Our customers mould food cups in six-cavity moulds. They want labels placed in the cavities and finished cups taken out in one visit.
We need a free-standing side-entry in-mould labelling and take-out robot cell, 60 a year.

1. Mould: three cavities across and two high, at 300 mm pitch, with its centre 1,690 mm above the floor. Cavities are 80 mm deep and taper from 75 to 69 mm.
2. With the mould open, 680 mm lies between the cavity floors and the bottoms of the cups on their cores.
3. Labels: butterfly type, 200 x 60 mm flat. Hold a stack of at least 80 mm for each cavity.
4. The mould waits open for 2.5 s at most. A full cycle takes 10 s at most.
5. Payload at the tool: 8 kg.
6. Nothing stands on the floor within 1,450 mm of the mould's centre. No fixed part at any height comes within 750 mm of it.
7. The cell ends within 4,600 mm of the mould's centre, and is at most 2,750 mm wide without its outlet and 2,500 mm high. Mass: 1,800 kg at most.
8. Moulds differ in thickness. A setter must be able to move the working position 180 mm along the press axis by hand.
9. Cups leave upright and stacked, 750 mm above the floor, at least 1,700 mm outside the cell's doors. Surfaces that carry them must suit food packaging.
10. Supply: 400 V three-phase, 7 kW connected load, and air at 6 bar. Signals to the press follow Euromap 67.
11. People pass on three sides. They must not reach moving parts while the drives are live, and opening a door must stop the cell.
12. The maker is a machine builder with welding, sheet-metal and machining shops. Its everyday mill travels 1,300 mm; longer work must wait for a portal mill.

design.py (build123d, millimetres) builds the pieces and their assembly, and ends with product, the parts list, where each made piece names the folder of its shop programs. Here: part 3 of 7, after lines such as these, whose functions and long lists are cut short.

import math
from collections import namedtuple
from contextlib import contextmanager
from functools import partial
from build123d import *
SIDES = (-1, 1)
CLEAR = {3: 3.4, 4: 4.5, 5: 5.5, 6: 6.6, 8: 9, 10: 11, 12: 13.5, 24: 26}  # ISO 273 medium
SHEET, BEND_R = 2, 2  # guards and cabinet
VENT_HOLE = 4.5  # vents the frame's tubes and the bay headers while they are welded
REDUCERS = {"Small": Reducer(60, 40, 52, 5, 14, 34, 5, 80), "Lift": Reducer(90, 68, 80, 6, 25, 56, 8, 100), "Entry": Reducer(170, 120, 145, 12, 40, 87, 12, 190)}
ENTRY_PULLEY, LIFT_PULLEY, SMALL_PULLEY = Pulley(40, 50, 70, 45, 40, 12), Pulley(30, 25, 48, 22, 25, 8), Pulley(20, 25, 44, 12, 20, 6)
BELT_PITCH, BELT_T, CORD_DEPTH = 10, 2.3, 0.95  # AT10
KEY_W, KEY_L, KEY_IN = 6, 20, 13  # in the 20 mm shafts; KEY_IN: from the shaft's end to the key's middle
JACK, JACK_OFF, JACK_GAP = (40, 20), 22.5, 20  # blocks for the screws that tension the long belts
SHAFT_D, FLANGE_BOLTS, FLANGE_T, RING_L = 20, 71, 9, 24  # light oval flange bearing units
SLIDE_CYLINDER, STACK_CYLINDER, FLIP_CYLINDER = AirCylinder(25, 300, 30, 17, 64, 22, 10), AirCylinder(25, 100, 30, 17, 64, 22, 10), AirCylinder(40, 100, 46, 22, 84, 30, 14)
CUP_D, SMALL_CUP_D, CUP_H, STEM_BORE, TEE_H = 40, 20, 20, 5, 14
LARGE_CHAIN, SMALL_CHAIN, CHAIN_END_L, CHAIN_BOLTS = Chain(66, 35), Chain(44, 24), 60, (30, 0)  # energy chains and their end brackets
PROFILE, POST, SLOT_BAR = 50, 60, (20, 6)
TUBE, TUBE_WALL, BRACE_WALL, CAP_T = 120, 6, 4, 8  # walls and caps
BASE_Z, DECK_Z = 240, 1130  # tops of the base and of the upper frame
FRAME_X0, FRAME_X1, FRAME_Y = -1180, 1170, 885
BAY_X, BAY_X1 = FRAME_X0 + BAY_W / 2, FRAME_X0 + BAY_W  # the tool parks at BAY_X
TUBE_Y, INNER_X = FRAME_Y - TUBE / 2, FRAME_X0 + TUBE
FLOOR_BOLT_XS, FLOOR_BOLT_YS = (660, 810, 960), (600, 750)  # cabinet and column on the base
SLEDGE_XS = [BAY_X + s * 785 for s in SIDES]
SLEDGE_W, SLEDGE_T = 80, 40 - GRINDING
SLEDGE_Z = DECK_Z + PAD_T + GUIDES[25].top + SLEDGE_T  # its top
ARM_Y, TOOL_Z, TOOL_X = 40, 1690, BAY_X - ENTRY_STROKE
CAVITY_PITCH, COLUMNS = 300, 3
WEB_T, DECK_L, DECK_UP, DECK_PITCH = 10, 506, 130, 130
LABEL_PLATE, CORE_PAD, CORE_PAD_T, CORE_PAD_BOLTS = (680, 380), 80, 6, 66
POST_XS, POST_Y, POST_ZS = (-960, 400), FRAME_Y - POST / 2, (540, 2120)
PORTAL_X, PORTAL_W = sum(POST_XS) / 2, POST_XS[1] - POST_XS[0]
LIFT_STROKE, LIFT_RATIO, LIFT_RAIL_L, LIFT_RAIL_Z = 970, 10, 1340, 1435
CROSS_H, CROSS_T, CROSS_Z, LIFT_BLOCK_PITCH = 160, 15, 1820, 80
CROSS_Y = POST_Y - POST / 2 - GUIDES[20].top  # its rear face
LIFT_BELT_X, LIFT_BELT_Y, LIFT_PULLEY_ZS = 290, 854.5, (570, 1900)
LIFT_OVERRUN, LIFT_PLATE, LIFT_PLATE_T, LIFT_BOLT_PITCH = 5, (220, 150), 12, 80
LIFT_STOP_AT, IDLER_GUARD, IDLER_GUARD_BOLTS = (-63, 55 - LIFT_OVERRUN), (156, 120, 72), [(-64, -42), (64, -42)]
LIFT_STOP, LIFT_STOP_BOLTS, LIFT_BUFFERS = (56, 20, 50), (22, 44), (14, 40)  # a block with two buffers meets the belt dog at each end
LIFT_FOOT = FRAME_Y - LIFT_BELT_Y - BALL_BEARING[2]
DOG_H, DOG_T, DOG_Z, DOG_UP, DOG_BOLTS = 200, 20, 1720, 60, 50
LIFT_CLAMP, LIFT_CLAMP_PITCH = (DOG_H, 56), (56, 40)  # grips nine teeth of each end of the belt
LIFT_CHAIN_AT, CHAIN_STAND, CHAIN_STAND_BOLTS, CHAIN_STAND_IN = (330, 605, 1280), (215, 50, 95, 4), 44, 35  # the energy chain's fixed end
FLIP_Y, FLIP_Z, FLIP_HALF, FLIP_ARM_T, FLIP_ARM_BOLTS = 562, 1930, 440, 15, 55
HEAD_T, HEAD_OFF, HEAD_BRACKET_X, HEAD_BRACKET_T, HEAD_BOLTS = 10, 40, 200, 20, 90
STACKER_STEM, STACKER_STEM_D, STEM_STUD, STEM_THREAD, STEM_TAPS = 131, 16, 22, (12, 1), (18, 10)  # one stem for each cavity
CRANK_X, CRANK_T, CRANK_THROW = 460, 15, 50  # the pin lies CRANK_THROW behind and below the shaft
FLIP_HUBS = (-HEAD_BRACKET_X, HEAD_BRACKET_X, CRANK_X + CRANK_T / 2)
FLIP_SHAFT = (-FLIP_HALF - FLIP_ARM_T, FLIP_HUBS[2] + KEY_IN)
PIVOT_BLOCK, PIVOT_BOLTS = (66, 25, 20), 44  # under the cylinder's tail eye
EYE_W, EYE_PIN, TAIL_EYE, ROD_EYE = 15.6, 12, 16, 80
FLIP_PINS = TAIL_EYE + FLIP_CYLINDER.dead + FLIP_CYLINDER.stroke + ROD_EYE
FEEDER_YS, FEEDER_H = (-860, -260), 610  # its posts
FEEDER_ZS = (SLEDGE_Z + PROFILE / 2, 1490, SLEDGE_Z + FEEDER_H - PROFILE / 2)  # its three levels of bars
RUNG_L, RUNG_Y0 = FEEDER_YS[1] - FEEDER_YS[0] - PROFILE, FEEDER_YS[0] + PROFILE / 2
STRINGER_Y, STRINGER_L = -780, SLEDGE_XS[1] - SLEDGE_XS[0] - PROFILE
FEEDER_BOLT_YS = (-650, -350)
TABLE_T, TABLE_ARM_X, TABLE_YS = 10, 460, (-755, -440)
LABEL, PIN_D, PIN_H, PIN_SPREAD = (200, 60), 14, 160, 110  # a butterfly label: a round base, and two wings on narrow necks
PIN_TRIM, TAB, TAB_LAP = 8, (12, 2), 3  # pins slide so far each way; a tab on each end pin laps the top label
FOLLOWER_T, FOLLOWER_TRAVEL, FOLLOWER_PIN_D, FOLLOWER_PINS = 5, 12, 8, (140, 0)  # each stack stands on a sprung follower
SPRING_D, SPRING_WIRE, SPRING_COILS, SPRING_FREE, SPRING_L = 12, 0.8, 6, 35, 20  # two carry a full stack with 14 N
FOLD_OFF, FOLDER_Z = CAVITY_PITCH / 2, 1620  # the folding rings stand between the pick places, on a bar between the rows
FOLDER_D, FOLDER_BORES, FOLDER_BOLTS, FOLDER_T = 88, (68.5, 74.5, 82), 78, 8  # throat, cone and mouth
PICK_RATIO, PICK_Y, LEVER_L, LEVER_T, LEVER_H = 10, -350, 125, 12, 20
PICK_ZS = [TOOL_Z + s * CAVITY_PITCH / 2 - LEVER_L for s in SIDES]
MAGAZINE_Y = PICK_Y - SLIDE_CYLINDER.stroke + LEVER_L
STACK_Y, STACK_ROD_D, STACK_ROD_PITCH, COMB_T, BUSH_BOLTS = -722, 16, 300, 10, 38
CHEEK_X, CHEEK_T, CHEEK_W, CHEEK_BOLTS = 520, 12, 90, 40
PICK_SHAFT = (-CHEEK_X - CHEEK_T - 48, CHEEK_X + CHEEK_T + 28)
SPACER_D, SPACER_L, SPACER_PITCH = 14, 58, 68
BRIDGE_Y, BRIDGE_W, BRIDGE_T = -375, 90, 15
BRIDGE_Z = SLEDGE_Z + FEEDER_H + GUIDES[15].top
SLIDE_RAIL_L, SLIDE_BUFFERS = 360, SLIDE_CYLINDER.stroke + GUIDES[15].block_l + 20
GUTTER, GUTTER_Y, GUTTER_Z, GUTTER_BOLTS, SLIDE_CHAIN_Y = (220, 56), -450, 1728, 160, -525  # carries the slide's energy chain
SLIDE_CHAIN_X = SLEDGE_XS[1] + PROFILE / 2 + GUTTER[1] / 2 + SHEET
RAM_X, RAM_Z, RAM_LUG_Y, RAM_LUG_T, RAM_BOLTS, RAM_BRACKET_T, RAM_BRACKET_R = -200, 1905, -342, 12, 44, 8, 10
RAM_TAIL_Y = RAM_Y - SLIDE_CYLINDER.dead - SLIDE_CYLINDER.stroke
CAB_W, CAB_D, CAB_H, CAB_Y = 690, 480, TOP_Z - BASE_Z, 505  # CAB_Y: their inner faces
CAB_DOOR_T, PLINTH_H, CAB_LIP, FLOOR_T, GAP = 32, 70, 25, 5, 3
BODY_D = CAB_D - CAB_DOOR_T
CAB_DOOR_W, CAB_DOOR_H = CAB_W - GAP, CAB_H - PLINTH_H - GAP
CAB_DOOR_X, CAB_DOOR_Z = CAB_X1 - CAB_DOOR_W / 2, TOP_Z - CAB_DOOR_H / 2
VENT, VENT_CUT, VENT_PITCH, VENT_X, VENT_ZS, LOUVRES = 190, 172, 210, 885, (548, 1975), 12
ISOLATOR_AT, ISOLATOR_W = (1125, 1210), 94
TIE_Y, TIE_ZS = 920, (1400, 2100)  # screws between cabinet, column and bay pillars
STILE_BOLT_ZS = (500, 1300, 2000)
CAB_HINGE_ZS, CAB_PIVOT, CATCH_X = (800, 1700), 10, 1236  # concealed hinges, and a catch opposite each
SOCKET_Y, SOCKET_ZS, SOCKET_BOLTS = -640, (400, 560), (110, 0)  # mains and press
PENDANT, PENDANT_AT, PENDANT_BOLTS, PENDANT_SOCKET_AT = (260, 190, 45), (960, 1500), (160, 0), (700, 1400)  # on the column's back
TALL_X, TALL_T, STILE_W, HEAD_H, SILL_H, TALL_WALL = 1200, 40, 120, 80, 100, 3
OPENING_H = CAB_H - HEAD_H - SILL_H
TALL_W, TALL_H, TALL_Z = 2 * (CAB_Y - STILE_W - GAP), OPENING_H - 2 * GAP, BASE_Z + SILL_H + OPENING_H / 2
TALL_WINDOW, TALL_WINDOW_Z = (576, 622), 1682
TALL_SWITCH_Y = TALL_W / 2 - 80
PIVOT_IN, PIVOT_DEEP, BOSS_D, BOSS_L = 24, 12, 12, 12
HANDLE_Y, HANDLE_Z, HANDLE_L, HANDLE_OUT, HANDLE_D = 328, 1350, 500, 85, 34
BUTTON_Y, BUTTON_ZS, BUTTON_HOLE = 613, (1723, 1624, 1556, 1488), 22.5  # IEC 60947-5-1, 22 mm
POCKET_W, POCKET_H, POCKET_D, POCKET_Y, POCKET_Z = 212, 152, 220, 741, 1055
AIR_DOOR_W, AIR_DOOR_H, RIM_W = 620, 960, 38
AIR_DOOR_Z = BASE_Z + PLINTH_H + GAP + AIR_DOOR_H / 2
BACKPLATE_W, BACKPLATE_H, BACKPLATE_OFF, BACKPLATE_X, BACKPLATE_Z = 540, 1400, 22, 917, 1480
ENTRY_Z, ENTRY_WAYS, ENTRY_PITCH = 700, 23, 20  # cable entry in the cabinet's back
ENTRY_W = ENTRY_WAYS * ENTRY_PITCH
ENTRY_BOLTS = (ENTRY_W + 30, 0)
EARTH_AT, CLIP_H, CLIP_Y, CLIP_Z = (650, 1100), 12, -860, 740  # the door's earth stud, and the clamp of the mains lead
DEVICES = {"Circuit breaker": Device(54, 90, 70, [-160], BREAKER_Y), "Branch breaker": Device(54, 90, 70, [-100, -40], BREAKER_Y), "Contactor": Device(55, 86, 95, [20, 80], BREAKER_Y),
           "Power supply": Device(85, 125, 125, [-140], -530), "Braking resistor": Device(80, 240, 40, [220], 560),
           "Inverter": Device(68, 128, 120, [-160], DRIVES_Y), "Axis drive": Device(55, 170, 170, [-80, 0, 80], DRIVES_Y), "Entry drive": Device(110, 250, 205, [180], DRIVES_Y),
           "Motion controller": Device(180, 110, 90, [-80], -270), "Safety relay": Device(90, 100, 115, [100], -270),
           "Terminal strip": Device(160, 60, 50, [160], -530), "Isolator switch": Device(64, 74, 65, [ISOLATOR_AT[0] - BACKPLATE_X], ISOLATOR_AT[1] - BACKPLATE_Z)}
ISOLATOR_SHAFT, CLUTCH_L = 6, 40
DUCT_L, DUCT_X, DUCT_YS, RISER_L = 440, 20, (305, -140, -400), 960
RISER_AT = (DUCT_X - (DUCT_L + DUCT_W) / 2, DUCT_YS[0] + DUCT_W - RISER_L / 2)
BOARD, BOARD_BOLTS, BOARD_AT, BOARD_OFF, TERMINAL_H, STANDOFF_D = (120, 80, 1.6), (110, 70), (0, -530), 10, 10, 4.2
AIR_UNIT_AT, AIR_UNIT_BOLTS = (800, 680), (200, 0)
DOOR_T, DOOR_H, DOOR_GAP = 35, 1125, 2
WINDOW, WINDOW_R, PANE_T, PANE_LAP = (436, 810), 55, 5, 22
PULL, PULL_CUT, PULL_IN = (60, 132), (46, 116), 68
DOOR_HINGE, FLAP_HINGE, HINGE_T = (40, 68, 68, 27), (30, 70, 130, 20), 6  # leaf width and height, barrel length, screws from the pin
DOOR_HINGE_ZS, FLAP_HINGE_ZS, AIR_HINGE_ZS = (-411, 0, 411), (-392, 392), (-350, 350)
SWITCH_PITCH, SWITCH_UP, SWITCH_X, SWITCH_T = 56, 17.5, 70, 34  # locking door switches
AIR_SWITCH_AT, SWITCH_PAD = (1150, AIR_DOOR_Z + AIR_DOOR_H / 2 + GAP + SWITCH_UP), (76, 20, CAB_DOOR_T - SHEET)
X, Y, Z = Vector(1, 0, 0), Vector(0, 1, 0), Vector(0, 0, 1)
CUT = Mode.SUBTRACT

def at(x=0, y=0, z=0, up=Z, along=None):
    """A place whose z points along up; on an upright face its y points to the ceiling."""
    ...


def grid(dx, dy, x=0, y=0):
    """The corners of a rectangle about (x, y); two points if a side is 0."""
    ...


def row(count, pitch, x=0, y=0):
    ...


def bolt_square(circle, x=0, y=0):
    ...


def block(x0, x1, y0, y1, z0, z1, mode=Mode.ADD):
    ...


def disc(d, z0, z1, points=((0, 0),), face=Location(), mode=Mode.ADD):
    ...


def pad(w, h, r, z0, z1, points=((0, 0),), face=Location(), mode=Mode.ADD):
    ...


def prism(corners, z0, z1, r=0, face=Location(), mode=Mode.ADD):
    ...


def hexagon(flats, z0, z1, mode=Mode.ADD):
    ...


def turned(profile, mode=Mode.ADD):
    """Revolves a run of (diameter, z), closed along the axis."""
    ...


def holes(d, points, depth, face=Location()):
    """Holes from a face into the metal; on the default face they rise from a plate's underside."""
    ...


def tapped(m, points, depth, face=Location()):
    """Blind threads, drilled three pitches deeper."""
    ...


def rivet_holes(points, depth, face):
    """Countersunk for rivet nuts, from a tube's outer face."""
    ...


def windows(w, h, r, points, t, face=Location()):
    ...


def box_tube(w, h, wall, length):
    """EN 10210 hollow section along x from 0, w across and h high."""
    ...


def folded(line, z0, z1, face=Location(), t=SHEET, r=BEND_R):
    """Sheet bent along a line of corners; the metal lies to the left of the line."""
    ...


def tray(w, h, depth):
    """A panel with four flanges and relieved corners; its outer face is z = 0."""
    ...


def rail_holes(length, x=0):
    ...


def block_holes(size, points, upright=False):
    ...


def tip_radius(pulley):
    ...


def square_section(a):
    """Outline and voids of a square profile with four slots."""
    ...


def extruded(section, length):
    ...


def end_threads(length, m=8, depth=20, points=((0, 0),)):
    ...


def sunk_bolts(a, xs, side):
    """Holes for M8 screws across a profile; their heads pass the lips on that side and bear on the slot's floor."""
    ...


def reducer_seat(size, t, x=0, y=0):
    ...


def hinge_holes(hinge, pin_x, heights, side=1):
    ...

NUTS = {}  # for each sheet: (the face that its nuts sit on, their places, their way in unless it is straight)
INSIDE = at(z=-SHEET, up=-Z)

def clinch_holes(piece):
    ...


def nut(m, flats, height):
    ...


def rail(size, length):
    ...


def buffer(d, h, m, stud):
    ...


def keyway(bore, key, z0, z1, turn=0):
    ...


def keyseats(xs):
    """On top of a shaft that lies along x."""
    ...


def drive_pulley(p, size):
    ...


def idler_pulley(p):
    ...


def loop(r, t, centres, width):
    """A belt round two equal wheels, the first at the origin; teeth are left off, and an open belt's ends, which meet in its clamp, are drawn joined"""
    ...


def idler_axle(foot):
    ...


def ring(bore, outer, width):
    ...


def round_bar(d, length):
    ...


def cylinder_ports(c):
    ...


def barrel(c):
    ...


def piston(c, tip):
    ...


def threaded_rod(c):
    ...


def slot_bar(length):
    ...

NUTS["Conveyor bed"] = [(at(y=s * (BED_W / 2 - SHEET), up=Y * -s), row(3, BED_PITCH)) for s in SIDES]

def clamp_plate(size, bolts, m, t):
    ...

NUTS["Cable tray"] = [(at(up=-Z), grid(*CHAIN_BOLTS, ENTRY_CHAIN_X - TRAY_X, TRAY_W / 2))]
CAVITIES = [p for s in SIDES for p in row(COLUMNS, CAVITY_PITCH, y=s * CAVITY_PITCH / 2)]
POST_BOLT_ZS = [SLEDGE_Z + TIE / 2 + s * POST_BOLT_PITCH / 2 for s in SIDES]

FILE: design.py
DOG_X = LIFT_BELT_X - tip_radius(LIFT_PULLEY) - BELT_T  # its face on the belt's back
CROSS_BLOCK_BOLTS = block_holes(20, grid(PORTAL_W, LIFT_BLOCK_PITCH), upright=True)
CROSS_BOLTS = ([(BAY_X - PORTAL_X + s * (FLIP_HALF + FLIP_ARM_T / 2), k * FLIP_ARM_BOLTS) for s in SIDES for k in (-1, 0, 1)]
               + grid(0, DOG_BOLTS, DOG_X - DOG_T / 2 - PORTAL_X, DOG_Z + DOG_UP - CROSS_Z))
LIFT_CLAMP_BOLTS = [p for s in SIDES for p in row(4, LIFT_CLAMP_PITCH[0], y=s * LIFT_CLAMP_PITCH[1] / 2)]
CROSS_CHAIN_Z = CROSS_Z - (CROSS_H - CHAIN_END_L) / 2


def make_portal_post():
    length = POST_ZS[1] - POST_ZS[0]
    with BuildPart() as post:
        extruded(square_section(POST), length)
        tapped(8, [(0, 0)], 20, at(length, up=-X))
        disc(8, -POST / 2, POST / 2, [(z - POST_ZS[0], 0) for z in POST_BOLT_ZS], mode=CUT)
    return post.part


def make_portal_bar():
    with BuildPart() as bar:
        extruded(square_section(POST), PORTAL_W + POST)
        sunk_bolts(POST, [POST / 2, PORTAL_W + POST / 2], Z)
    return bar.part


def make_lift_slot_bar():
    with BuildPart() as bar:
        slot_bar(LIFT_RAIL_L)
        holes(5, rail_holes(LIFT_RAIL_L), 6)
    return bar.part


def make_lift_rail():
    return rail(20, LIFT_RAIL_L)


def make_cross_beam():
    with BuildPart() as beam:
        pad(PORTAL_W + 52, CROSS_H, 6, 0, CROSS_T)
        windows(170, 84, 20, row(4, 205, BAY_X - PORTAL_X), CROSS_T)
        holes(CLEAR[5], CROSS_BLOCK_BOLTS, CROSS_T)
        holes(CLEAR[6], CROSS_BOLTS, CROSS_T)
        holes(5, grid(*CHAIN_BOLTS[::-1], LIFT_CHAIN_AT[0] - PORTAL_X, CROSS_CHAIN_Z - CROSS_Z), CROSS_T)
    return beam.part


def make_chain_stand():  # about the sledge bar's middle line
    length, foot, h, t = CHAIN_STAND
    with BuildPart() as stand:
        folded([(-foot, 0), (0, 0), (0, h)], SLEDGE_W / 2 - length, SLEDGE_W / 2, at(up=X), t, t)
        holes(CLEAR[6], grid(CHAIN_STAND_BOLTS, 0, 0, -CHAIN_STAND_IN), t)
        holes(5, grid(*CHAIN_BOLTS[::-1], LIFT_CHAIN_AT[0] - SLEDGE_XS[1], LIFT_CHAIN_AT[2] - SLEDGE_Z), t, at(up=-Y))
    return stand.part


def lift_bolts(s):
    return [(POST_XS[1] - LIFT_BELT_X, s * (k * LIFT_BOLT_PITCH - 20)) for k in range(6)]


def lift_stop_bolts(s):
    return [(LIFT_STOP_AT[0], s * (LIFT_STOP_AT[1] - back)) for back in LIFT_STOP_BOLTS]


def lift_plate(s, reach):
    """About the pulley, seen from the front; the stop and the leg along the post lie on side s."""
    (w, h), right = LIFT_PLATE, POST_XS[1] - LIFT_BELT_X + POST / 2
    corners = [(right - w, -h / 2), (right, -h / 2), (right, reach), (right - POST, reach), (right - POST, h), (0, h / 2), (right - w, h / 2)]
    prism([(x, s * y) for x, y in corners], 0, LIFT_PLATE_T, 8)
    holes(CLEAR[6], lift_bolts(s), LIFT_PLATE_T)
    holes(CLEAR[8], lift_stop_bolts(s), LIFT_PLATE_T)


def make_lift_motor_plate():
    with BuildPart() as plate:
        lift_plate(-1, 5 * LIFT_BOLT_PITCH)
        reducer_seat("Lift", LIFT_PLATE_T)
    return plate.part


def make_lift_idler_plate():  # a jack screw pushes it down the post's slot to tension the belt
    with BuildPart() as plate:
        lift_plate(1, SLEDGE_Z - JACK_GAP - LIFT_PULLEY_ZS[0])
        holes(12, [(0, 0)], LIFT_PLATE_T)
        holes(6, IDLER_GUARD_BOLTS, LIFT_PLATE_T)
    return plate.part


def make_buffer_block():  # along x from the end on which the buffers stand
    length, w, h = LIFT_STOP
    with BuildPart() as body:
        block(0, length, -w / 2, w / 2, 0, h)
        tapped(8, [(back, 0) for back in LIFT_STOP_BOLTS], 20)
        tapped(6, [(0, z) for z in LIFT_BUFFERS], 11.5, at(up=X))
    return body.part


def make_idler_guard():
    (w, h, depth), r = IDLER_GUARD, round(tip_radius(LIFT_PULLEY))
    with BuildPart() as guard:
        tray(w, h, depth)
        for x0, x1 in ((SHEET - w / 2, 3 - r), (r - 3, r + 5)):  # notches for the buffers and the belt
            block(x0, x1, h / 2 - SHEET, h / 2, -depth, -26, CUT)
        holes(CLEAR[6], IDLER_GUARD_BOLTS, -SHEET)
    return guard.part


def make_lift_pulley():
    return drive_pulley(LIFT_PULLEY, "Lift")


def make_lift_idler():
    return idler_pulley(LIFT_PULLEY)


def make_lift_axle():
    return idler_axle(LIFT_FOOT)


def make_lift_belt():
    return loop(tip_radius(LIFT_PULLEY), BELT_T, LIFT_PULLEY_ZS[1] - LIFT_PULLEY_ZS[0], LIFT_PULLEY.belt)


def make_belt_dog():
    with BuildPart() as dog:
        block(0, FRAME_Y - 2 - CROSS_Y, -DOG_H / 2, DOG_H / 2, 0, DOG_T)
        holes(CLEAR[5], [(LIFT_BELT_Y - CROSS_Y + y, z) for z, y in LIFT_CLAMP_BOLTS], DOG_T)
        tapped(6, grid(DOG_BOLTS, 0, DOG_UP, DOG_T / 2), 17, at(up=X))
    return dog.part


def make_lift_belt_clamp():
    return clamp_plate(LIFT_CLAMP, LIFT_CLAMP_BOLTS, 5, 8)


def flip_arm(belly):
    """About the flip shaft, seen from the right."""
    root, mid = CROSS_Y - CROSS_T - FLIP_Y, CROSS_Z - FLIP_Z
    prism([(-50, 30), (-50, -30), *belly, (root, mid - CROSS_H / 2), (root, mid + CROSS_H / 2), (50, 30)], 0, FLIP_ARM_T, 8)
    prism([(75, -20), (root - 35, mid - 30), (root - 35, mid + 60)], 0, FLIP_ARM_T, 10, mode=CUT)
    holes(SHAFT_D + 4, [(0, 0)], FLIP_ARM_T)
    holes(8, grid(FLANGE_BOLTS, 0), FLIP_ARM_T)
    tapped(6, row(3, FLIP_ARM_BOLTS, -mid, FLIP_ARM_T / 2), 17, at(root, up=-X))


def make_left_flip_arm():
    with BuildPart() as arm:
        flip_arm([(20, -30)])
    return arm.part

def make_right_flip_arm():
    pin, half = -CRANK_THROW - FLIP_PINS, PIVOT_BLOCK[0] / 2
    with BuildPart() as arm:
        flip_arm([(CRANK_THROW - half, -110), (CRANK_THROW - half, pin - 22), (CRANK_THROW + half, pin - 22), (CRANK_THROW + 45, CROSS_Z - FLIP_Z - CROSS_H / 2)])
        holes(6, grid(PIVOT_BOLTS, 0, CRANK_THROW, pin), FLIP_ARM_T)
    return arm.part


def make_pivot_block():
    length, h, t = PIVOT_BLOCK
    with BuildPart() as bar:
        block(-length / 2, length / 2, -h / 2, h / 2, 0, t)
        holes(10, [(0, 0)], t)
        holes(CLEAR[6], grid(PIVOT_BOLTS, 0), t)
    return bar.part


FLIP_KEYS = [x - FLIP_SHAFT[0] for x in FLIP_HUBS]


def make_flip_shaft():
    with BuildPart() as shaft:
        round_bar(SHAFT_D, FLIP_SHAFT[1] - FLIP_SHAFT[0])
        disc(6, -SHAFT_D, SHAFT_D, [(x, 0) for x in FLIP_KEYS], at(up=-Y), CUT)
        keyseats(FLIP_KEYS)
    return shaft.part


def make_head_bracket():
    h = HEAD_BOLTS / 2 + 12
    with BuildPart() as bracket:
        prism([(-HEAD_OFF, -h), (-14, -h), (20, -14), (20, 14), (-14, h), (-HEAD_OFF, h)], 0, HEAD_BRACKET_T, 4)
        holes(SHAFT_D, [(0, 0)], HEAD_BRACKET_T)
        keyway(SHAFT_D, KEY_W, 0, HEAD_BRACKET_T, 90)
        holes(CLEAR[6], [(0, HEAD_BRACKET_T / 2)], 20, at(up=X))
        tapped(6, grid(HEAD_BOLTS, 0, 0, HEAD_BRACKET_T / 2), 17, at(-HEAD_OFF, up=X))
    return bracket.part


def make_stacker_head():
    with BuildPart() as plate:
        pad(*LABEL_PLATE, 20, 0, HEAD_T)
        holes(CLEAR[6], grid(2 * HEAD_BRACKET_X, HEAD_BOLTS), HEAD_T)
        holes(STEM_THREAD[0] + 0.5, CAVITIES, HEAD_T)
    return plate.part


STEM_PROFILE = [(10.6, -STEM_STUD), (STEM_THREAD[0], 0.7 - STEM_STUD), (STEM_THREAD[0], -2), (10.6, -2), (10.6, 0), (STACKER_STEM_D, 0), (STACKER_STEM_D, STACKER_STEM)]


def make_stacker_stem():
    with BuildPart() as stem:
        turned(STEM_PROFILE)
        disc(STEM_BORE, -STEM_STUD, STACKER_STEM, mode=CUT)
        holes(6, [(0, 0)], STEM_TAPS[0], at(z=-STEM_STUD))
        holes(6, [(0, 0)], -STEM_TAPS[1], at(z=STACKER_STEM))
    return stem.part


def make_stem_nut():
    return nut(STEM_THREAD[0], 18, 6)


def make_flip_crank():
    t = CRANK_THROW
    with BuildPart() as crank:
        prism([(-20, 20), (-20, -16), (t - 12, -t - 16), (t + 16, -t - 16), (t + 16, 12 - t), (16, 20)], 0, CRANK_T, 8)
        holes(SHAFT_D, [(0, 0)], CRANK_T)
        keyway(SHAFT_D, KEY_W, 0, CRANK_T, 90)
        holes(10, [(t, -t)], CRANK_T)
        holes(CLEAR[6], [(0, CRANK_T / 2)], 20, at(up=-X))
    return crank.part


def cylinder_eye(z, root):
    disc(26, -EYE_W / 2, EYE_W / 2, [(0, z)], at(up=X))
    block(-EYE_W / 2, EYE_W / 2, -10, 10, z, root)
    disc(EYE_PIN, -EYE_W, EYE_W, [(0, z)], at(up=X), CUT)


def make_flip_cylinder():
    c = FLIP_CYLINDER
    with BuildPart() as body:
        barrel(c)
        cylinder_eye(ROD_EYE - FLIP_PINS, -c.dead - c.stroke)
        pad(26, 16, 3, c.cap_d / 2 - 2, c.cap_d / 2 + 12, cylinder_ports(c), at(up=X))  # pilot check valves hold the head when the air is dumped
    return body.part


def make_flip_piston_rod():
    with BuildPart() as rod:
        piston(FLIP_CYLINDER, ROD_EYE - 35)
        cylinder_eye(ROD_EYE, ROD_EYE - 40)
    return rod.part


def make_eye_pin():
    length = round(EYE_W)
    with BuildPart() as screw:
        turned([(9, -16), (10, -15.5), (10, 0), (EYE_PIN - 0.04, 0), (EYE_PIN - 0.04, length), (18, length), (18, length + 8), (16, length + 9)])
        hexagon(6, length + 4, length + 9, CUT)
    return screw.part


# ---- Label feeder
def make_feeder_post():
    with BuildPart() as post:
        extruded(square_section(PROFILE), FEEDER_H)
        sunk_bolts(PROFILE, [z - SLEDGE_Z for z in FEEDER_ZS], Z)
        for s in SIDES:
            sunk_bolts(PROFILE, [FOLDER_Z - SLEDGE_Z], Y * s)
    return post.part


def make_feeder_rung():
    with BuildPart() as rung:
        extruded(square_section(PROFILE), RUNG_L)
        end_threads(RUNG_L)
        sunk_bolts(PROFILE, [y - RUNG_Y0 for y in FEEDER_BOLT_YS], Z)
        for s in SIDES:
            sunk_bolts(PROFILE, [STRINGER_Y - RUNG_Y0], Y * s)
    return rung.part


def make_feeder_stringer():
    with BuildPart() as bar:
        extruded(square_section(PROFILE), STRINGER_L)
        end_threads(STRINGER_L)
        sunk_bolts(PROFILE, [STRINGER_L / 2 + s * TABLE_ARM_X for s in SIDES], -Y)
        sunk_bolts(PROFILE, [STRINGER_L / 2], Z)
    return bar.part


def plain_profile(length):
    with BuildPart() as bar:
        extruded(square_section(PROFILE), length)
        end_threads(length)
    return bar.part


def make_feeder_strut():
    return plain_profile(FEEDER_ZS[1] - FEEDER_ZS[0] - PROFILE)


def make_folder_bar():
    return plain_profile(STRINGER_L)


FOLDER_RINGS, FOLDER_SCREWS = grid(0, CAVITY_PITCH), grid(50, 0, 0, FOLDER_Z - TOOL_Z)
FOLDER_RING_SCREWS = [p for centre in FOLDER_RINGS for p in grid(0, FOLDER_BOLTS, *centre)]
FOLDER_PROFILE = list(zip(FOLDER_BORES, (0, PROFILE - 8, PROFILE)))


def make_folder_plate():
    with BuildPart() as plate:
        pad(FOLDER_D, CAVITY_PITCH + FOLDER_D + 8, 30, 0, FOLDER_T)
        holes(FOLDER_BORES[0] + 0.5, FOLDER_RINGS, FOLDER_T)
        holes(CLEAR[4], FOLDER_RING_SCREWS, FOLDER_T)
        holes(CLEAR[6], FOLDER_SCREWS, FOLDER_T)
    return plate.part


def make_folding_ring():  # the core pushes its label through, which lays both wings round the sleeve
    with BuildPart() as body:
        disc(FOLDER_D, 0, PROFILE)
        turned(FOLDER_PROFILE, CUT)
        tapped(4, grid(0, FOLDER_BOLTS), 14)
    return body.part


def make_table_arm():
    return plain_profile(TABLE_YS[1] - TABLE_YS[0])


MAGAZINES = row(COLUMNS, CAVITY_PITCH)
SIDE_PINS = [p for x, _ in MAGAZINES for p in grid(PIN_SPREAD, LABEL[1] + PIN_D + 1, x)]
END_PIN_SPREAD = LABEL[0] + PIN_D + 1
END_PINS = [p for x, _ in MAGAZINES for p in grid(END_PIN_SPREAD, 0, x)]
MAGAZINE_PINS = SIDE_PINS + END_PINS
TABLE_BOLTS = grid(2 * TABLE_ARM_X, TABLE_YS[1] - TABLE_YS[0] - 60, 0, sum(TABLE_YS) / 2 - MAGAZINE_Y)
STACK_AT = (0, STACK_Y - MAGAZINE_Y)
STACK_RODS = grid(STACK_ROD_PITCH, 0, *STACK_AT)
BUSH_SCREWS = [p for rod in STACK_RODS for p in bolt_square(BUSH_BOLTS, *rod)]


def make_label_table():
    """About the middle magazine."""
    with BuildPart() as table:
        pad(2 * TABLE_ARM_X + PROFILE, TABLE_YS[1] - TABLE_YS[0] + PROFILE, 6, 0, TABLE_T, [(0, (sum(TABLE_YS) - PROFILE) / 2 - MAGAZINE_Y)])
        windows(250, 90, 20, row(COLUMNS, CAVITY_PITCH, y=-112), TABLE_T)
        windows(CLEAR[8], CLEAR[8] + 2 * PIN_TRIM, 4, SIDE_PINS, TABLE_T)
        windows(CLEAR[8] + 2 * PIN_TRIM, CLEAR[8], 4, END_PINS, TABLE_T)
        holes(CLEAR[6], TABLE_BOLTS, TABLE_T)
        holes(STACK_CYLINDER.nose + 0.5, [STACK_AT], TABLE_T)
        holes(STACK_ROD_D + 2, STACK_RODS, TABLE_T)
        holes(4, BUSH_SCREWS, TABLE_T)
    return table.part


def make_magazine_pin():
    with BuildPart() as pin:
        disc(PIN_D, 0, PIN_H)
        tapped(8, [(0, 0)], 18)
        tapped(5, [(0, 0)], 12, at(z=PIN_H, up=-Z))
    return pin.part


def make_retaining_tab():  # holds back all but the top label, and turns aside to let a stack in
    (w, t), reach = TAB, (PIN_D + 1) / 2 + TAB_LAP
    with BuildPart() as tab:
        pad(reach + 18, w, 2, 0, t, [((reach - 18) / 2, 0)])
        holes(5.3, [(0, 0)], t)
    return tab.part


def make_retaining_screw():
    with BuildPart() as screw:
        turned([(5, -10), (5, 0), (PIN_D, 0), (PIN_D, 3.5), (PIN_D - 1, 4)])
    return screw.part


def make_follower():
    with BuildPart() as plate:
        pad(LABEL[0] - 2, LABEL[1] - 4, 8, 0, FOLLOWER_T)
        holes(5, grid(*FOLLOWER_PINS), FOLLOWER_T)
    return plate.part


def make_follower_pin():
    length = COMB_T + SPRING_L
    with BuildPart() as screw:
        turned([(4.2, -FOLLOWER_T + 0.5), (5, -FOLLOWER_T + 1), (5, 0), (FOLLOWER_PIN_D - 0.04, 0), (FOLLOWER_PIN_D - 0.04, length), (13, length), (13, length + 4)])
        hexagon(4, length + 1, length + 4, CUT)
    return screw.part


def make_follower_spring():
    return ring(SPRING_D - 2 * SPRING_WIRE, SPRING_D, SPRING_L)


def comb(lower):
    (w, h), back = LABEL, STACK_AT[1]
    with BuildPart() as plate:
        pad((COLUMNS - 1) * CAVITY_PITCH + 60, 60, 6, 0, COMB_T, [STACK_AT])
        pad(40, -back, 2, 0, COMB_T, row(COLUMNS, CAVITY_PITCH, y=back / 2))
        pad(w - 4, h - 4, 8, 0, COMB_T, MAGAZINES)
        if lower:
            windows(76, 36, 12, [(18, back)], COMB_T)  # rises round the cylinder's foot
        else:
            holes(CLEAR[10], [STACK_AT], COMB_T)
        holes(CLEAR[8], STACK_RODS, COMB_T)
        holes(FOLLOWER_PIN_D + 0.2, [p for x, _ in MAGAZINES for p in grid(*FOLLOWER_PINS, x)], COMB_T)
        holes(8, MAGAZINES, COMB_T)  # a screw's head ends the follower's travel
    return plate.part


def make_upper_comb():
    return comb(lower=False)


def make_lower_comb():
    return comb(lower=True)


def make_stack_rod():
    with BuildPart() as rod:
        round_bar(STACK_ROD_D, CAVITY_PITCH - COMB_T)
        end_threads(CAVITY_PITCH - COMB_T)
    return rod.part


def make_ball_bush():
    with BuildPart() as bush:
        pad(38, 38, 4, 0, 6)
        disc(28, 0, 70)
        holes(STACK_ROD_D + 0.04, [(0, 0)], 70)
        holes(CLEAR[4], bolt_square(BUSH_BOLTS), 6)
    return bush.part


def make_stack_cylinder():
    with BuildPart() as body:
        barrel(STACK_CYLINDER)
    return body.part


def make_slide_cylinder():
    c = SLIDE_CYLINDER
    with BuildPart() as body:
        barrel(c)
        disc(c.nose, -c.dead - c.stroke - 22, -c.dead - c.stroke)
    return body.part


make_stack_piston_rod, make_slide_piston_rod = [partial(threaded_rod, c) for c in (STACK_CYLINDER, SLIDE_CYLINDER)]


def make_slide_slot_bar():
    with BuildPart() as bar:
        slot_bar(SLIDE_RAIL_L + 50)
        holes(4, rail_holes(SLIDE_RAIL_L), 6)
        holes(6, grid(SLIDE_BUFFERS, 0), 6)
    return bar.part


def make_slide_rail():
    return rail(15, SLIDE_RAIL_L)


BRIDGE_BLOCK_BOLTS = block_holes(15, [(x - BAY_X, 0) for x in SLEDGE_XS])
CHEEK_TOP_BOLTS = grid(2 * CHEEK_X + CHEEK_T, CHEEK_BOLTS, 0, 12)
RAM_LUG_BOLTS = grid(RAM_BOLTS, 0, RAM_X - BAY_X, RAM_LUG_Y + RAM_LUG_T / 2 - BRIDGE_Y)


def make_bridge():
    with BuildPart() as bridge:
        pad(STRINGER_L + 2 * PROFILE + GUTTER[1], BRIDGE_W + 6, 6, 0, BRIDGE_T, [(GUTTER[1] / 2, 0)])
        holes(5, grid(*CHAIN_BOLTS[::-1], SLIDE_CHAIN_X - BAY_X), BRIDGE_T)
        windows(170, 40, 15, row(5, 200) + grid(1320, 0), BRIDGE_T)
        holes(CLEAR[4], BRIDGE_BLOCK_BOLTS, BRIDGE_T)
        holes(CLEAR[6], CHEEK_TOP_BOLTS + RAM_LUG_BOLTS, BRIDGE_T)
    return bridge.part


GUTTER_SCREWS = grid(GUTTER_BOLTS, 0, 0, FEEDER_ZS[2] - GUTTER_Z)
NUTS["Chain gutter"] = [(at(z=-SHEET, up=-Z), grid(*CHAIN_BOLTS[::-1], GUTTER[1] / 2 + SHEET, GUTTER_Y - SLIDE_CHAIN_Y))]


def make_chain_gutter():
    length, w = GUTTER
    with BuildPart() as gutter:
        folded([(0, FEEDER_ZS[2] - GUTTER_Z + 20), (0, -SHEET), (w, -SHEET)], -length / 2, length / 2, at(up=-Y))
        holes(CLEAR[6], GUTTER_SCREWS, SHEET, at(up=X))
        clinch_holes("Chain gutter")
    return gutter.part


def make_cheek():  # about the upper pick shaft, seen from the right
    top, shafts = BRIDGE_Z - PICK_ZS[1], [(0, 0), (0, -CAVITY_PITCH)]
    with BuildPart() as cheek:
        pad(CHEEK_W, top + CAVITY_PITCH + 50, 3, 0, CHEEK_T, [(0, (top - CAVITY_PITCH - 50) / 2)])
        windows(50, 170, 15, [(0, -CAVITY_PITCH / 2)], CHEEK_T)
        windows(50, 50, 15, [(0, 85)], CHEEK_T)
        holes(SHAFT_D + 4, shafts, CHEEK_T)
        holes(8, [p for shaft in shafts for p in grid(0, FLANGE_BOLTS, *shaft)], CHEEK_T)
        holes(6, grid(SPACER_PITCH, SPACER_PITCH), CHEEK_T)
        tapped(6, [(y + BRIDGE_Y - PICK_Y, CHEEK_T / 2) for _, y in CHEEK_TOP_BOLTS[:2]], 17, at(y=top, up=-Y))
    return cheek.part


PICK_KEYS = (KEY_IN, PICK_SHAFT[1] - PICK_SHAFT[0] - KEY_IN)
LEVER_KEYS = [x - PICK_SHAFT[0] for x, _ in MAGAZINES]


def make_pick_shaft():
    with BuildPart() as shaft:
        round_bar(SHAFT_D, sum(PICK_KEYS))
        disc(5, -SHAFT_D, SHAFT_D, MAGAZINES, at(-PICK_SHAFT[0], up=-Y), CUT)
        keyseats([*PICK_KEYS, *LEVER_KEYS])
    return shaft.part


def make_pick_lever():
    h = LEVER_H / 2
    with BuildPart() as lever:
        prism([(-16, -17), (19, -17), (19, 16), (0, 45), (0, LEVER_L - 25), (h, LEVER_L - 12), (h, LEVER_L + 12), (-16, LEVER_L + 12)], 0, LEVER_T, 4)
        holes(SHAFT_D, [(0, 0)], LEVER_T)
        keyway(SHAFT_D, KEY_W, 0, LEVER_T)
        holes(CLEAR[5], [(0, LEVER_T / 2)], 17, at(up=-Y))
        holes(6, [(LEVER_L, LEVER_T / 2)], 16 + h, at(-16, up=X))
    return lever.part


def make_pick_belt():
    return loop(tip_radius(SMALL_PULLEY), BELT_T, CAVITY_PITCH, SMALL_PULLEY.belt)


def make_pick_motor_plate():
    with BuildPart() as plate:
        pad(CHEEK_W, CHEEK_W, 8, 0, WEB_T)
        reducer_seat("Small", WEB_T)
        holes(CLEAR[6], grid(SPACER_PITCH, SPACER_PITCH), WEB_T)
    return plate.part


def make_motor_spacer():
    return ring(SPACER_D / 2, SPACER_D, SPACER_L)


def make_shaft_coupling():
    r = REDUCERS["Small"]
    with BuildPart() as coupling:
        turned([(30, 0), (30, 8), (38, 8), (38, 58)])
        holes(r.shaft, [(0, 0)], 33)
        keyway(r.shaft, r.key, 0, 33)
        disc(SHAFT_D, 33, 58, mode=CUT)
        keyway(SHAFT_D, KEY_W, 33, 58)
        holes(6, [(0, 47)], 19, at(up=-Y))
    return coupling.part


def make_ram_lug():
    h = RAM_Z - BRIDGE_Z - BRIDGE_T
    with BuildPart() as lug:
        prism([(-32, 0), (32, 0), (32, h), (14, h + 16), (-14, h + 16), (-32, h)], 0, RAM_LUG_T, 2)
        holes(CLEAR[10], [(0, h)], RAM_LUG_T)
        tapped(6, grid(RAM_BOLTS, 0, 0, RAM_LUG_T / 2), 17, at(up=Y))
    return lug.part


def make_ram_bracket():
    h, reach, t = RAM_Z - SLEDGE_Z - FEEDER_H, STRINGER_Y - RAM_TAIL_Y, RAM_BRACKET_T
    with BuildPart() as bracket:
        folded([(-t, h + 28), (-t, 0), (reach + PROFILE / 2, 0)], -40, 40, at(up=X), t, RAM_BRACKET_R)
        holes(CLEAR[6], grid(RAM_BOLTS, 0, 0, reach), t)
        holes(SLIDE_CYLINDER.nose + 0.5, [(0, h)], t, at(up=-Y))
    return bracket.part


# ---- Cabinet; its walls are drawn about the back left corner on the base
def floor_bolts(s):
    return [(x - BAY_X1, s * (TUBE_Y - CAB_Y)) for x in FLOOR_BOLT_XS] + [(FRAME_X1 - TUBE / 2 - BAY_X1, s * (y - CAB_Y)) for y in FLOOR_BOLT_YS]


STILE_BOLTS = [(TALL_X - TALL_T / 2 - BAY_X1, z - BASE_Z) for z in STILE_BOLT_ZS]
BACKPLATE_BOLTS = grid(BACKPLATE_W + 36, BACKPLATE_H - 100) + grid(BACKPLATE_W + 36, 0)
VENTS = [[(x, z - CAB_DOOR_Z) for x, _ in grid(VENT_PITCH, 0, VENT_X - CAB_DOOR_X)] for z in VENT_ZS]
ISOLATOR = (ISOLATOR_AT[0] - CAB_DOOR_X, ISOLATOR_AT[1] - CAB_DOOR_Z)
NUTS["Cabinet shell"] = [(at(BACKPLATE_X - BAY_X1, 0, BACKPLATE_Z - BASE_Z, Y), BACKPLATE_BOLTS), (at(VENT_X - BAY_X1, -SHEET, ENTRY_Z - BASE_Z, -Y), grid(*ENTRY_BOLTS)),
                         (at(CATCH_X - BAY_X1, SHEET - BODY_D, -BASE_Z, Y), [(0, z) for z in CAB_HINGE_ZS], Y * 30, X * -800)]
NUTS["Cabinet side"] = [(at(SHEET, CAB_Y, -BASE_Z, X), [(-TIE_Y, z) for z in TIE_ZS] + [p for z in SOCKET_ZS for p in grid(*SOCKET_BOLTS, SOCKET_Y, z)])]
NUTS["Column wall"] = [(at(SHEET, -CAB_Y, -BASE_Z, X), [(TIE_Y, z) for z in TIE_ZS], X * 30, Y * -600),
                       (at(0, CAB_D - SHEET, AIR_DOOR_Z - BASE_Z, -Y), hinge_holes(FLAP_HINGE, CAB_W - AIR_DOOR_W - 1, AIR_HINGE_ZS, -1)),
                       (at(-BAY_X1, CAB_D - SHEET, -BASE_Z, -Y), grid(*PENDANT_BOLTS, *PENDANT_AT))]
NUTS["Air door"] = [(INSIDE, hinge_holes(FLAP_HINGE, -AIR_DOOR_W / 2 - 1, AIR_HINGE_ZS))]


def make_cabinet_shell():
    with BuildPart() as shell:
        folded([(CAB_W - CAB_LIP, -BODY_D), (CAB_W, -BODY_D), (CAB_W, 0), (SHEET, 0)], 0, CAB_H)
        back = at(up=-Y)
        holes(CLEAR[5], STILE_BOLTS, SHEET, back)
        windows(ENTRY_W, 30, 4, [(VENT_X - BAY_X1, ENTRY_Z - BASE_Z)], SHEET, back)
        clinch_holes("Cabinet shell")
    return shell.part


def make_cabinet_side():
    with BuildPart() as side:
        folded([(0, 0), (0, -BODY_D), (CAB_LIP + 25, -BODY_D)], 0, CAB_H)
        holes(40, [(SOCKET_Y, z) for z in SOCKET_ZS], SHEET, at(0, CAB_Y, -BASE_Z, X))
        clinch_holes("Cabinet side")
    return side.part


def make_cabinet_roof():
    with BuildPart() as roof:
        pad(CAB_W - 2 * SHEET, BODY_D - 2 * SHEET, 3, 0, SHEET, [(CAB_W / 2, -BODY_D / 2)])
    return roof.part


def make_cabinet_floor():
    with BuildPart() as floor:
        pad(CAB_W - 2 * SHEET, BODY_D - 2 * SHEET, 3, 0, FLOOR_T, [(CAB_W / 2, -BODY_D / 2)])
        block(CAB_LIP + 26, CAB_W - CAB_LIP - 1, -BODY_D, -BODY_D / 2, 0, FLOOR_T)
        holes(CLEAR[8], floor_bolts(-1), FLOOR_T)
    return floor.part


def make_plinth():
    with BuildPart() as plinth:
        tray(CAB_W, PLINTH_H, CAB_DOOR_T)
    return plinth.part


def make_cabinet_door():
    with BuildPart() as door:
        tray(CAB_DOOR_W, CAB_DOOR_H, CAB_DOOR_T - GAP)
        windows(VENT_CUT, VENT_CUT, 2, VENTS[0] + VENTS[1], -SHEET)
        holes(BUTTON_HOLE, [ISOLATOR], -SHEET)
    return door.part


def make_backplate():
    half = BACKPLATE_W / 2
    with BuildPart() as plate:
        folded([(half + 32, SHEET - BACKPLATE_OFF), (half, SHEET - BACKPLATE_OFF), (half, 0), (-half, 0), (-half, SHEET - BACKPLATE_OFF), (-half - 32, SHEET - BACKPLATE_OFF)],
               -BACKPLATE_H / 2, BACKPLATE_H / 2, at(up=-Y))
        holes(CLEAR[5], BACKPLATE_BOLTS, -BACKPLATE_OFF)
        clinch_holes("Backplate")
        holes(STANDOFF_D, grid(*BOARD_BOLTS, *BOARD_AT), -SHEET)
    return plate.part


def make_cabinet_hinge_arm():
    lip = CAB_DOOR_T - CAB_PIVOT
    with BuildPart() as arm:
        prism([(0, -3), (35, -3), (35, lip), (26, lip), (26, 3), (0, 3)], -30, 0)
        disc(12, -30, 0)
        holes(6.1, [(0, 0)], -30)
    return arm.part


def make_cabinet_hinge_pin():
    with BuildPart() as pin:
        turned([(5, -20), (6, -19), (6, 0), (12, 0), (12, 30)])
        block(-4, 16, SHEET - CAB_PIVOT, -2, 1, 30)
    return pin.part


def make_earth_stud():
    with BuildPart() as stud:
        turned([(12, 0), (12, 5), (6, 5), (6, 16)])
        hexagon(10, 5, 10)
        block(-3, 3, -22, 0, 2, 7)
    return stud.part


def make_cable_clamp():
    with BuildPart() as clamp:
        pad(28, 28, 3, 0, 3)
        pad(10, 20, 2, 3, CLIP_H + 9)
        disc(12.2, -5, 5, [(0, CLIP_H)], at(up=X), CUT)
    return clamp.part


def make_magnet_catch():
    return buffer(16, CAB_DOOR_T - SHEET, 5, 8)


def clip_body(w, h, depth):
    """The solid body of a part that clips into 2 mm sheet, with a barb on each side wall."""
    pad(w, h, 3, -depth, 0)
    for s in SIDES:
        prism([(s * (w / 2 - 0.5), -SHEET), (s * (w / 2 + 0.7), -SHEET), (s * (w / 2 + 0.7), -SHEET - 1), (s * (w / 2 - 0.5), -SHEET - 6)], -10, 10, face=at(up=-Y))


def make_vent():
    pitch = (VENT - 10) / LOUVRES
    with BuildPart() as vent:
        pad(VENT, VENT, 3, 0, 4)
        clip_body(VENT_CUT - 0.4, VENT_CUT - 0.4, 22)
        pad(VENT_CUT - 4, VENT_CUT - 4, 2, -20, 4, mode=CUT)
        for k in range(LOUVRES + 1):
            y = k * pitch - VENT / 2
            prism([(y, 12), (y + 3, 12), (min(y + pitch - 2, VENT / 2), 3), (y + 5, 3)], -VENT / 2 + 1, VENT / 2 - 1, face=at(up=X))
        windows(20, 100, 3, row(4, 26), -22)
    return vent.part


def make_filter_fan():
    with BuildPart() as fan:
        add(make_vent())
        pad(120, 120, 6, -60, -22)
        disc(114, -60, -22, mode=CUT)
        disc(50, -60, -26)
        with Locations((0, 0, -58)), PolarLocations(41, 4, 45):
            Box(38, 6, 4)
        with Locations((0, 0, -40)), PolarLocations(38, 7):
            Box(32, 22, 1.5, rotation=(40, 0, 0))
    return fan.part


def make_isolator_plate():
    with BuildPart() as plate:
        pad(ISOLATOR_W, ISOLATOR_W, 5, 0, 10)
        chamfer(plate.edges().group_by(Axis.Z)[-1], 2)
        disc(22, -14, 0)
    return plate.part


def make_isolator_knob():
    with BuildPart() as knob:
        turned([(60, 10), (58, 24), (50, 29)])
    return knob.part


def make_isolator_grip():
    with BuildPart() as grip:
        pad(52, 15, 3, 29, 46, [(-12, 0)])
    return grip.part


def make_isolator_clutch():  # takes the switch's shaft, and lets go of it only at OFF
    with BuildPart() as clutch:
        turned([(50, 0), (50, 16), (30, 16), (30, CLUTCH_L)])
        holes(22, [(0, 0)], 14)
        pad(ISOLATOR_SHAFT + 3, ISOLATOR_SHAFT + 3, 0.5, CLUTCH_L - 20, CLUTCH_L, mode=CUT)
    return clutch.part


def make_isolator_shaft():
    with BuildPart() as shaft:
        pad(ISOLATOR_SHAFT, ISOLATOR_SHAFT, 0.5, DEVICES["Isolator switch"].depth, CAB_D - 2 * SHEET - BACKPLATE_OFF - CLUTCH_L + 15)
    return shaft.part


# ---- Rear column, drawn about its front left corner on the base
def make_column_wall():
    with BuildPart() as wall:
        folded([(TALL_X - TALL_T - 10 - BAY_X1, 0), (CAB_W, 0), (CAB_W, CAB_D), (0, CAB_D), (0, FRAME_Y - CAB_Y)], 0, CAB_H)
        block(CAB_W - AIR_DOOR_W - SHEET, CAB_W, BODY_D, CAB_D, PLINTH_H, PLINTH_H + AIR_DOOR_H + 2 * GAP, CUT)
        side = at(CAB_W - SHEET, -CAB_Y, -BASE_Z, X)
        holes(BUTTON_HOLE, [(BUTTON_Y, z) for z in BUTTON_ZS], SHEET, side)
        windows(POCKET_W, POCKET_H, 1, [(POCKET_Y, POCKET_Z + POCKET_H / 2)], SHEET, side)
        holes(CLEAR[5], STILE_BOLTS, -SHEET, at(up=-Y))
        holes(BUTTON_HOLE, [PENDANT_SOCKET_AT], SHEET, at(-BAY_X1, CAB_D, -BASE_Z, -Y))
        clinch_holes("Column wall")
    return wall.part


def make_column_rim():
    x0, x1, y1 = TALL_X - TALL_T - 10 - BAY_X1, CAB_W - SHEET, CAB_D - SHEET
    with BuildPart() as rim:
        prism([(x0, SHEET), (x1, SHEET), (x1, y1), (SHEET, y1), (SHEET, FRAME_Y - CAB_Y), (RIM_W, FRAME_Y - CAB_Y), (RIM_W, y1 - RIM_W),
               (x1 - 2 * RIM_W, y1 - RIM_W), (x1 - 2 * RIM_W, RIM_W), (x0, RIM_W)], 0, SHEET, 3)
    return rim.part


COLUMN_FRAME_IN = SHEET + 5  # a post and a rail stiffen the rear wall


def make_column_post():
    with BuildPart() as tube:
        box_tube(DOOR_T, DOOR_T, SHEET, CAB_H - FLOOR_T - SHEET - DOOR_T)
        holes(VENT_HOLE, [(200, 0)], DOOR_T / 2)
    return tube.part


def make_column_rail():
    with BuildPart() as tube:
        box_tube(DOOR_T, DOOR_T, SHEET, CAB_W - 2 * COLUMN_FRAME_IN)
    return tube.part


def make_column_floor():
    with BuildPart() as floor:
        pad(CAB_W - 2 * SHEET, CAB_D - 2 * SHEET, 3, 0, FLOOR_T, [(CAB_W / 2, CAB_D / 2)])
        holes(CLEAR[8], floor_bolts(1), FLOOR_T)
        holes(5, grid(*AIR_UNIT_BOLTS, AIR_UNIT_AT[0] - BAY_X1, AIR_UNIT_AT[1] - CAB_Y), FLOOR_T)
    return floor.part

def make_air_door():
    with BuildPart() as door:
        tray(AIR_DOOR_W, AIR_DOOR_H, CAB_DOOR_T)
        windows(*PULL_CUT, 2, [(AIR_DOOR_W / 2 - PULL_IN, 0)], -SHEET)
        clinch_holes("Air door")
    return door.part


def make_switch_pad():
    length, w, t = SWITCH_PAD
    with BuildPart() as bar:
        block(-length / 2, length / 2, -w / 2, w / 2, -t, 0)
        tapped(5, grid(SWITCH_PITCH, 0), 19, at(up=-Z))
    return bar.part


def make_teach_pendant():
    w, h, t = PENDANT
    with BuildPart() as pendant:
        pad(w, h, 20, 0, t)
        windows(170, 125, 3, [(-25, 12)], -2, at(z=t))  # touch screen
        disc(32, t, t + 20, [(95, 60)])  # stop button
        with Locations((95, -10, t)), GridLocations(22, 22, 2, 4):  # jog keys
            Box(16, 16, 2)
        block(w / 2, w / 2 + 5, -10, 60, 12, 32)  # enabling switch
    return pendant.part


def make_pendant_holder():
    w, h, t = PENDANT
    with BuildPart() as holder:
        block(-w / 2 - 3.5, w / 2 + 3.5, -h / 2 - 3, 30 - h / 2, 0, t + 13.5)
        block(-w / 2 - 0.5, w / 2 + 0.5, -h / 2, 30 - h / 2, 10, t + 10.5, CUT)
        block(-w / 2, w / 2, -h / 2, 20, 0, 3)
        holes(CLEAR[5], grid(*PENDANT_BOLTS), 3)
    return holder.part


def make_pendant_socket():
    with BuildPart() as socket:
        turned([(22, -14), (22, 0), (30, 0), (30, 4), (26, 4), (26, 45), (14, 60)])
    return socket.part


GENERATOR_FEET = grid(150, 80, 0, 140)


def make_pocket():
    half = POCKET_W / 2 + SHEET
    with BuildPart() as pocket:
        folded([(-half, POCKET_H), (-half, -SHEET), (half, -SHEET), (half, POCKET_H)], 0, POCKET_D, at(up=Y))
        holes(CLEAR[5], GENERATOR_FEET, -SHEET)
    return pocket.part


def make_static_generator():
    slope = at(up=Z) * Rot(60, 0, 0)
    with BuildPart() as unit:
        prism([(0, 0), (POCKET_D - 10, 0), (POCKET_D - 10, 170), (170 / math.tan(math.radians(60)), 170)], 1 - POCKET_W / 2, POCKET_W / 2 - 1, face=at(up=X))
        windows(110, 45, 3, [(0, 95)], -2, slope)  # display
        pad(30, 24, 6, 0, 2, row(4, 44, y=42), slope)  # keys
        pad(18, 30, 2, 0, 4, [(80, 95)], slope)  # rocker switch
        tapped(5, GENERATOR_FEET, 12)
    return unit.part


def make_stop_button():
    with BuildPart() as button:
        turned([(22, -14), (22, 2), (30, 2), (30, 13), (22, 13), (22, 26), (44, 28), (46, 40), (38, 47)])
    return button.part


def make_stop_guard():
    with BuildPart() as guard:
        pad(66, 66, 22, 0, 56)
        pad(59, 59, 19, 2, 56, mode=CUT)
        block(-19, 19, -40, 40, 28, 56, CUT)
        holes(BUTTON_HOLE, [(0, 0)], 2)
    return guard.part


def operator():
    """The bezel of a 22 mm operator, with its legend holder."""
    turned([(22, -14), (22, 0), (36, 0), (36, 10), (33, 13)])
    pad(34, 44, 3, 0, 3, [(0, 20)])


def make_selector():
    with BuildPart() as selector:
        operator()
        pad(9, 32, 3, 13, 30)
    return selector.part


def make_push_button():
    with BuildPart() as button:
        operator()
        disc(26, 13, 16)
    return button.part


def make_reset_button():
    return make_push_button()


def make_contact_block():
    with BuildPart() as contacts:
        pad(30, 42, 3, 0, 46)
        holes(22, [(0, 0)], 14)
        disc(5.5, 42, 46, grid(12, 28), mode=CUT)
    return contacts.part


# ---- Tall door
def tall_rail(height, s):
    """Head or sill, with a hole for the pivot's boss in the face toward the door."""
    box_tube(TALL_T, height, TALL_WALL, 2 * CAB_Y)
    holes(BOSS_D + 0.2, [(STILE_W + GAP + PIVOT_IN, PIVOT_DEEP - TALL_T / 2)], s * height / 2)


def make_tall_head():
    with BuildPart() as tube:
        tall_rail(HEAD_H, -1)
        rivet_holes(grid(SWITCH_PITCH, 0, CAB_Y + TALL_SWITCH_Y, SWITCH_UP - HEAD_H / 2), TALL_T / 2, at(y=TALL_T / 2, up=-Y))
    return tube.part


def make_tall_sill():
    with BuildPart() as tube:
        tall_rail(SILL_H, 1)
    return tube.part


def make_tall_stile():
    with BuildPart() as tube:
        box_tube(TALL_T, STILE_W, TALL_WALL, OPENING_H)
        rivet_holes([(z - BASE_Z - SILL_H, 0) for z in STILE_BOLT_ZS], STILE_W / 2, at(z=STILE_W / 2, up=-Z))
    return tube.part


def make_tall_door():
    with BuildPart() as door:
        tray(TALL_W, TALL_H, TALL_T)
        windows(*TALL_WINDOW, WINDOW_R, [(0, TALL_WINDOW_Z - TALL_Z)], -SHEET)
        holes(CLEAR[8], grid(0, HANDLE_L, HANDLE_Y, HANDLE_Z - TALL_Z), -SHEET)
        holes(8.2, [(PIVOT_IN - TALL_W / 2, -PIVOT_DEEP)], TALL_H, at(y=TALL_H / 2, up=-Y))
    return door.part


def make_tall_pane():
    with BuildPart() as pane:
        pad(TALL_WINDOW[0] + 2 * PANE_LAP, TALL_WINDOW[1] + 2 * PANE_LAP, WINDOW_R, 0, PANE_T)
    return pane.part


def make_door_pivot():
    with BuildPart() as screw:
        turned([(5, -11), (6, -10.5), (6, 0), (7.98, 0), (7.98, 6), (13, 6), (13, 11), (12, 11.5)])
        hexagon(4, 8, 11.5, CUT)
    return screw.part


def make_weld_boss():
    return ring(6, BOSS_D, BOSS_L)


def make_thrust_washer():
    with BuildPart() as washer:
        disc(15, 0, GAP)
        holes(8.2, [(0, 0)], GAP)
    return washer.part


def make_handle_elbow():
    with BuildPart() as elbow:
        prism([(-20, 0), (20, 0), (20, HANDLE_OUT - 25), (-25, HANDLE_OUT + 20), (-60, HANDLE_OUT + 20), (-60, HANDLE_OUT - 20), (-38, HANDLE_OUT - 20), (-20, HANDLE_OUT - 38)],
              -20, 20, face=at(up=X))
        fillet([e for e in elbow.edges() if abs(e.center().X) > 19 and e.center().Z > 1 and e.center().Y > -59], 12)
        tapped(8, [(0, 0)], 21)
    return elbow.part


def make_handle_tube():
    with BuildPart() as tube:
        disc(HANDLE_D, 60 - HANDLE_L / 2, HANDLE_L / 2 - 60, [(0, HANDLE_OUT)], at(up=Y))
        disc(HANDLE_D - 3, 60 - HANDLE_L / 2, HANDLE_L / 2 - 60, [(0, HANDLE_OUT)], at(up=Y), CUT)
    return tube.part


# ---- Controls
def lugs(unit):
    return (0, unit.h + 14) if unit.h > unit.w else (unit.w + 14, 0)


DUCT_BOLTS, RISER_BOLTS = (DUCT_L - 100, 0), (0, RISER_L - 200)
NUTS["Backplate"] = [(INSIDE, [p for unit in DEVICES.values() for x in unit.xs for p in grid(*lugs(unit), x, -unit.y)]
                      + [p for y in DUCT_YS for p in grid(*DUCT_BOLTS, DUCT_X, -y)] + grid(*RISER_BOLTS, RISER_AT[0], -RISER_AT[1]))]
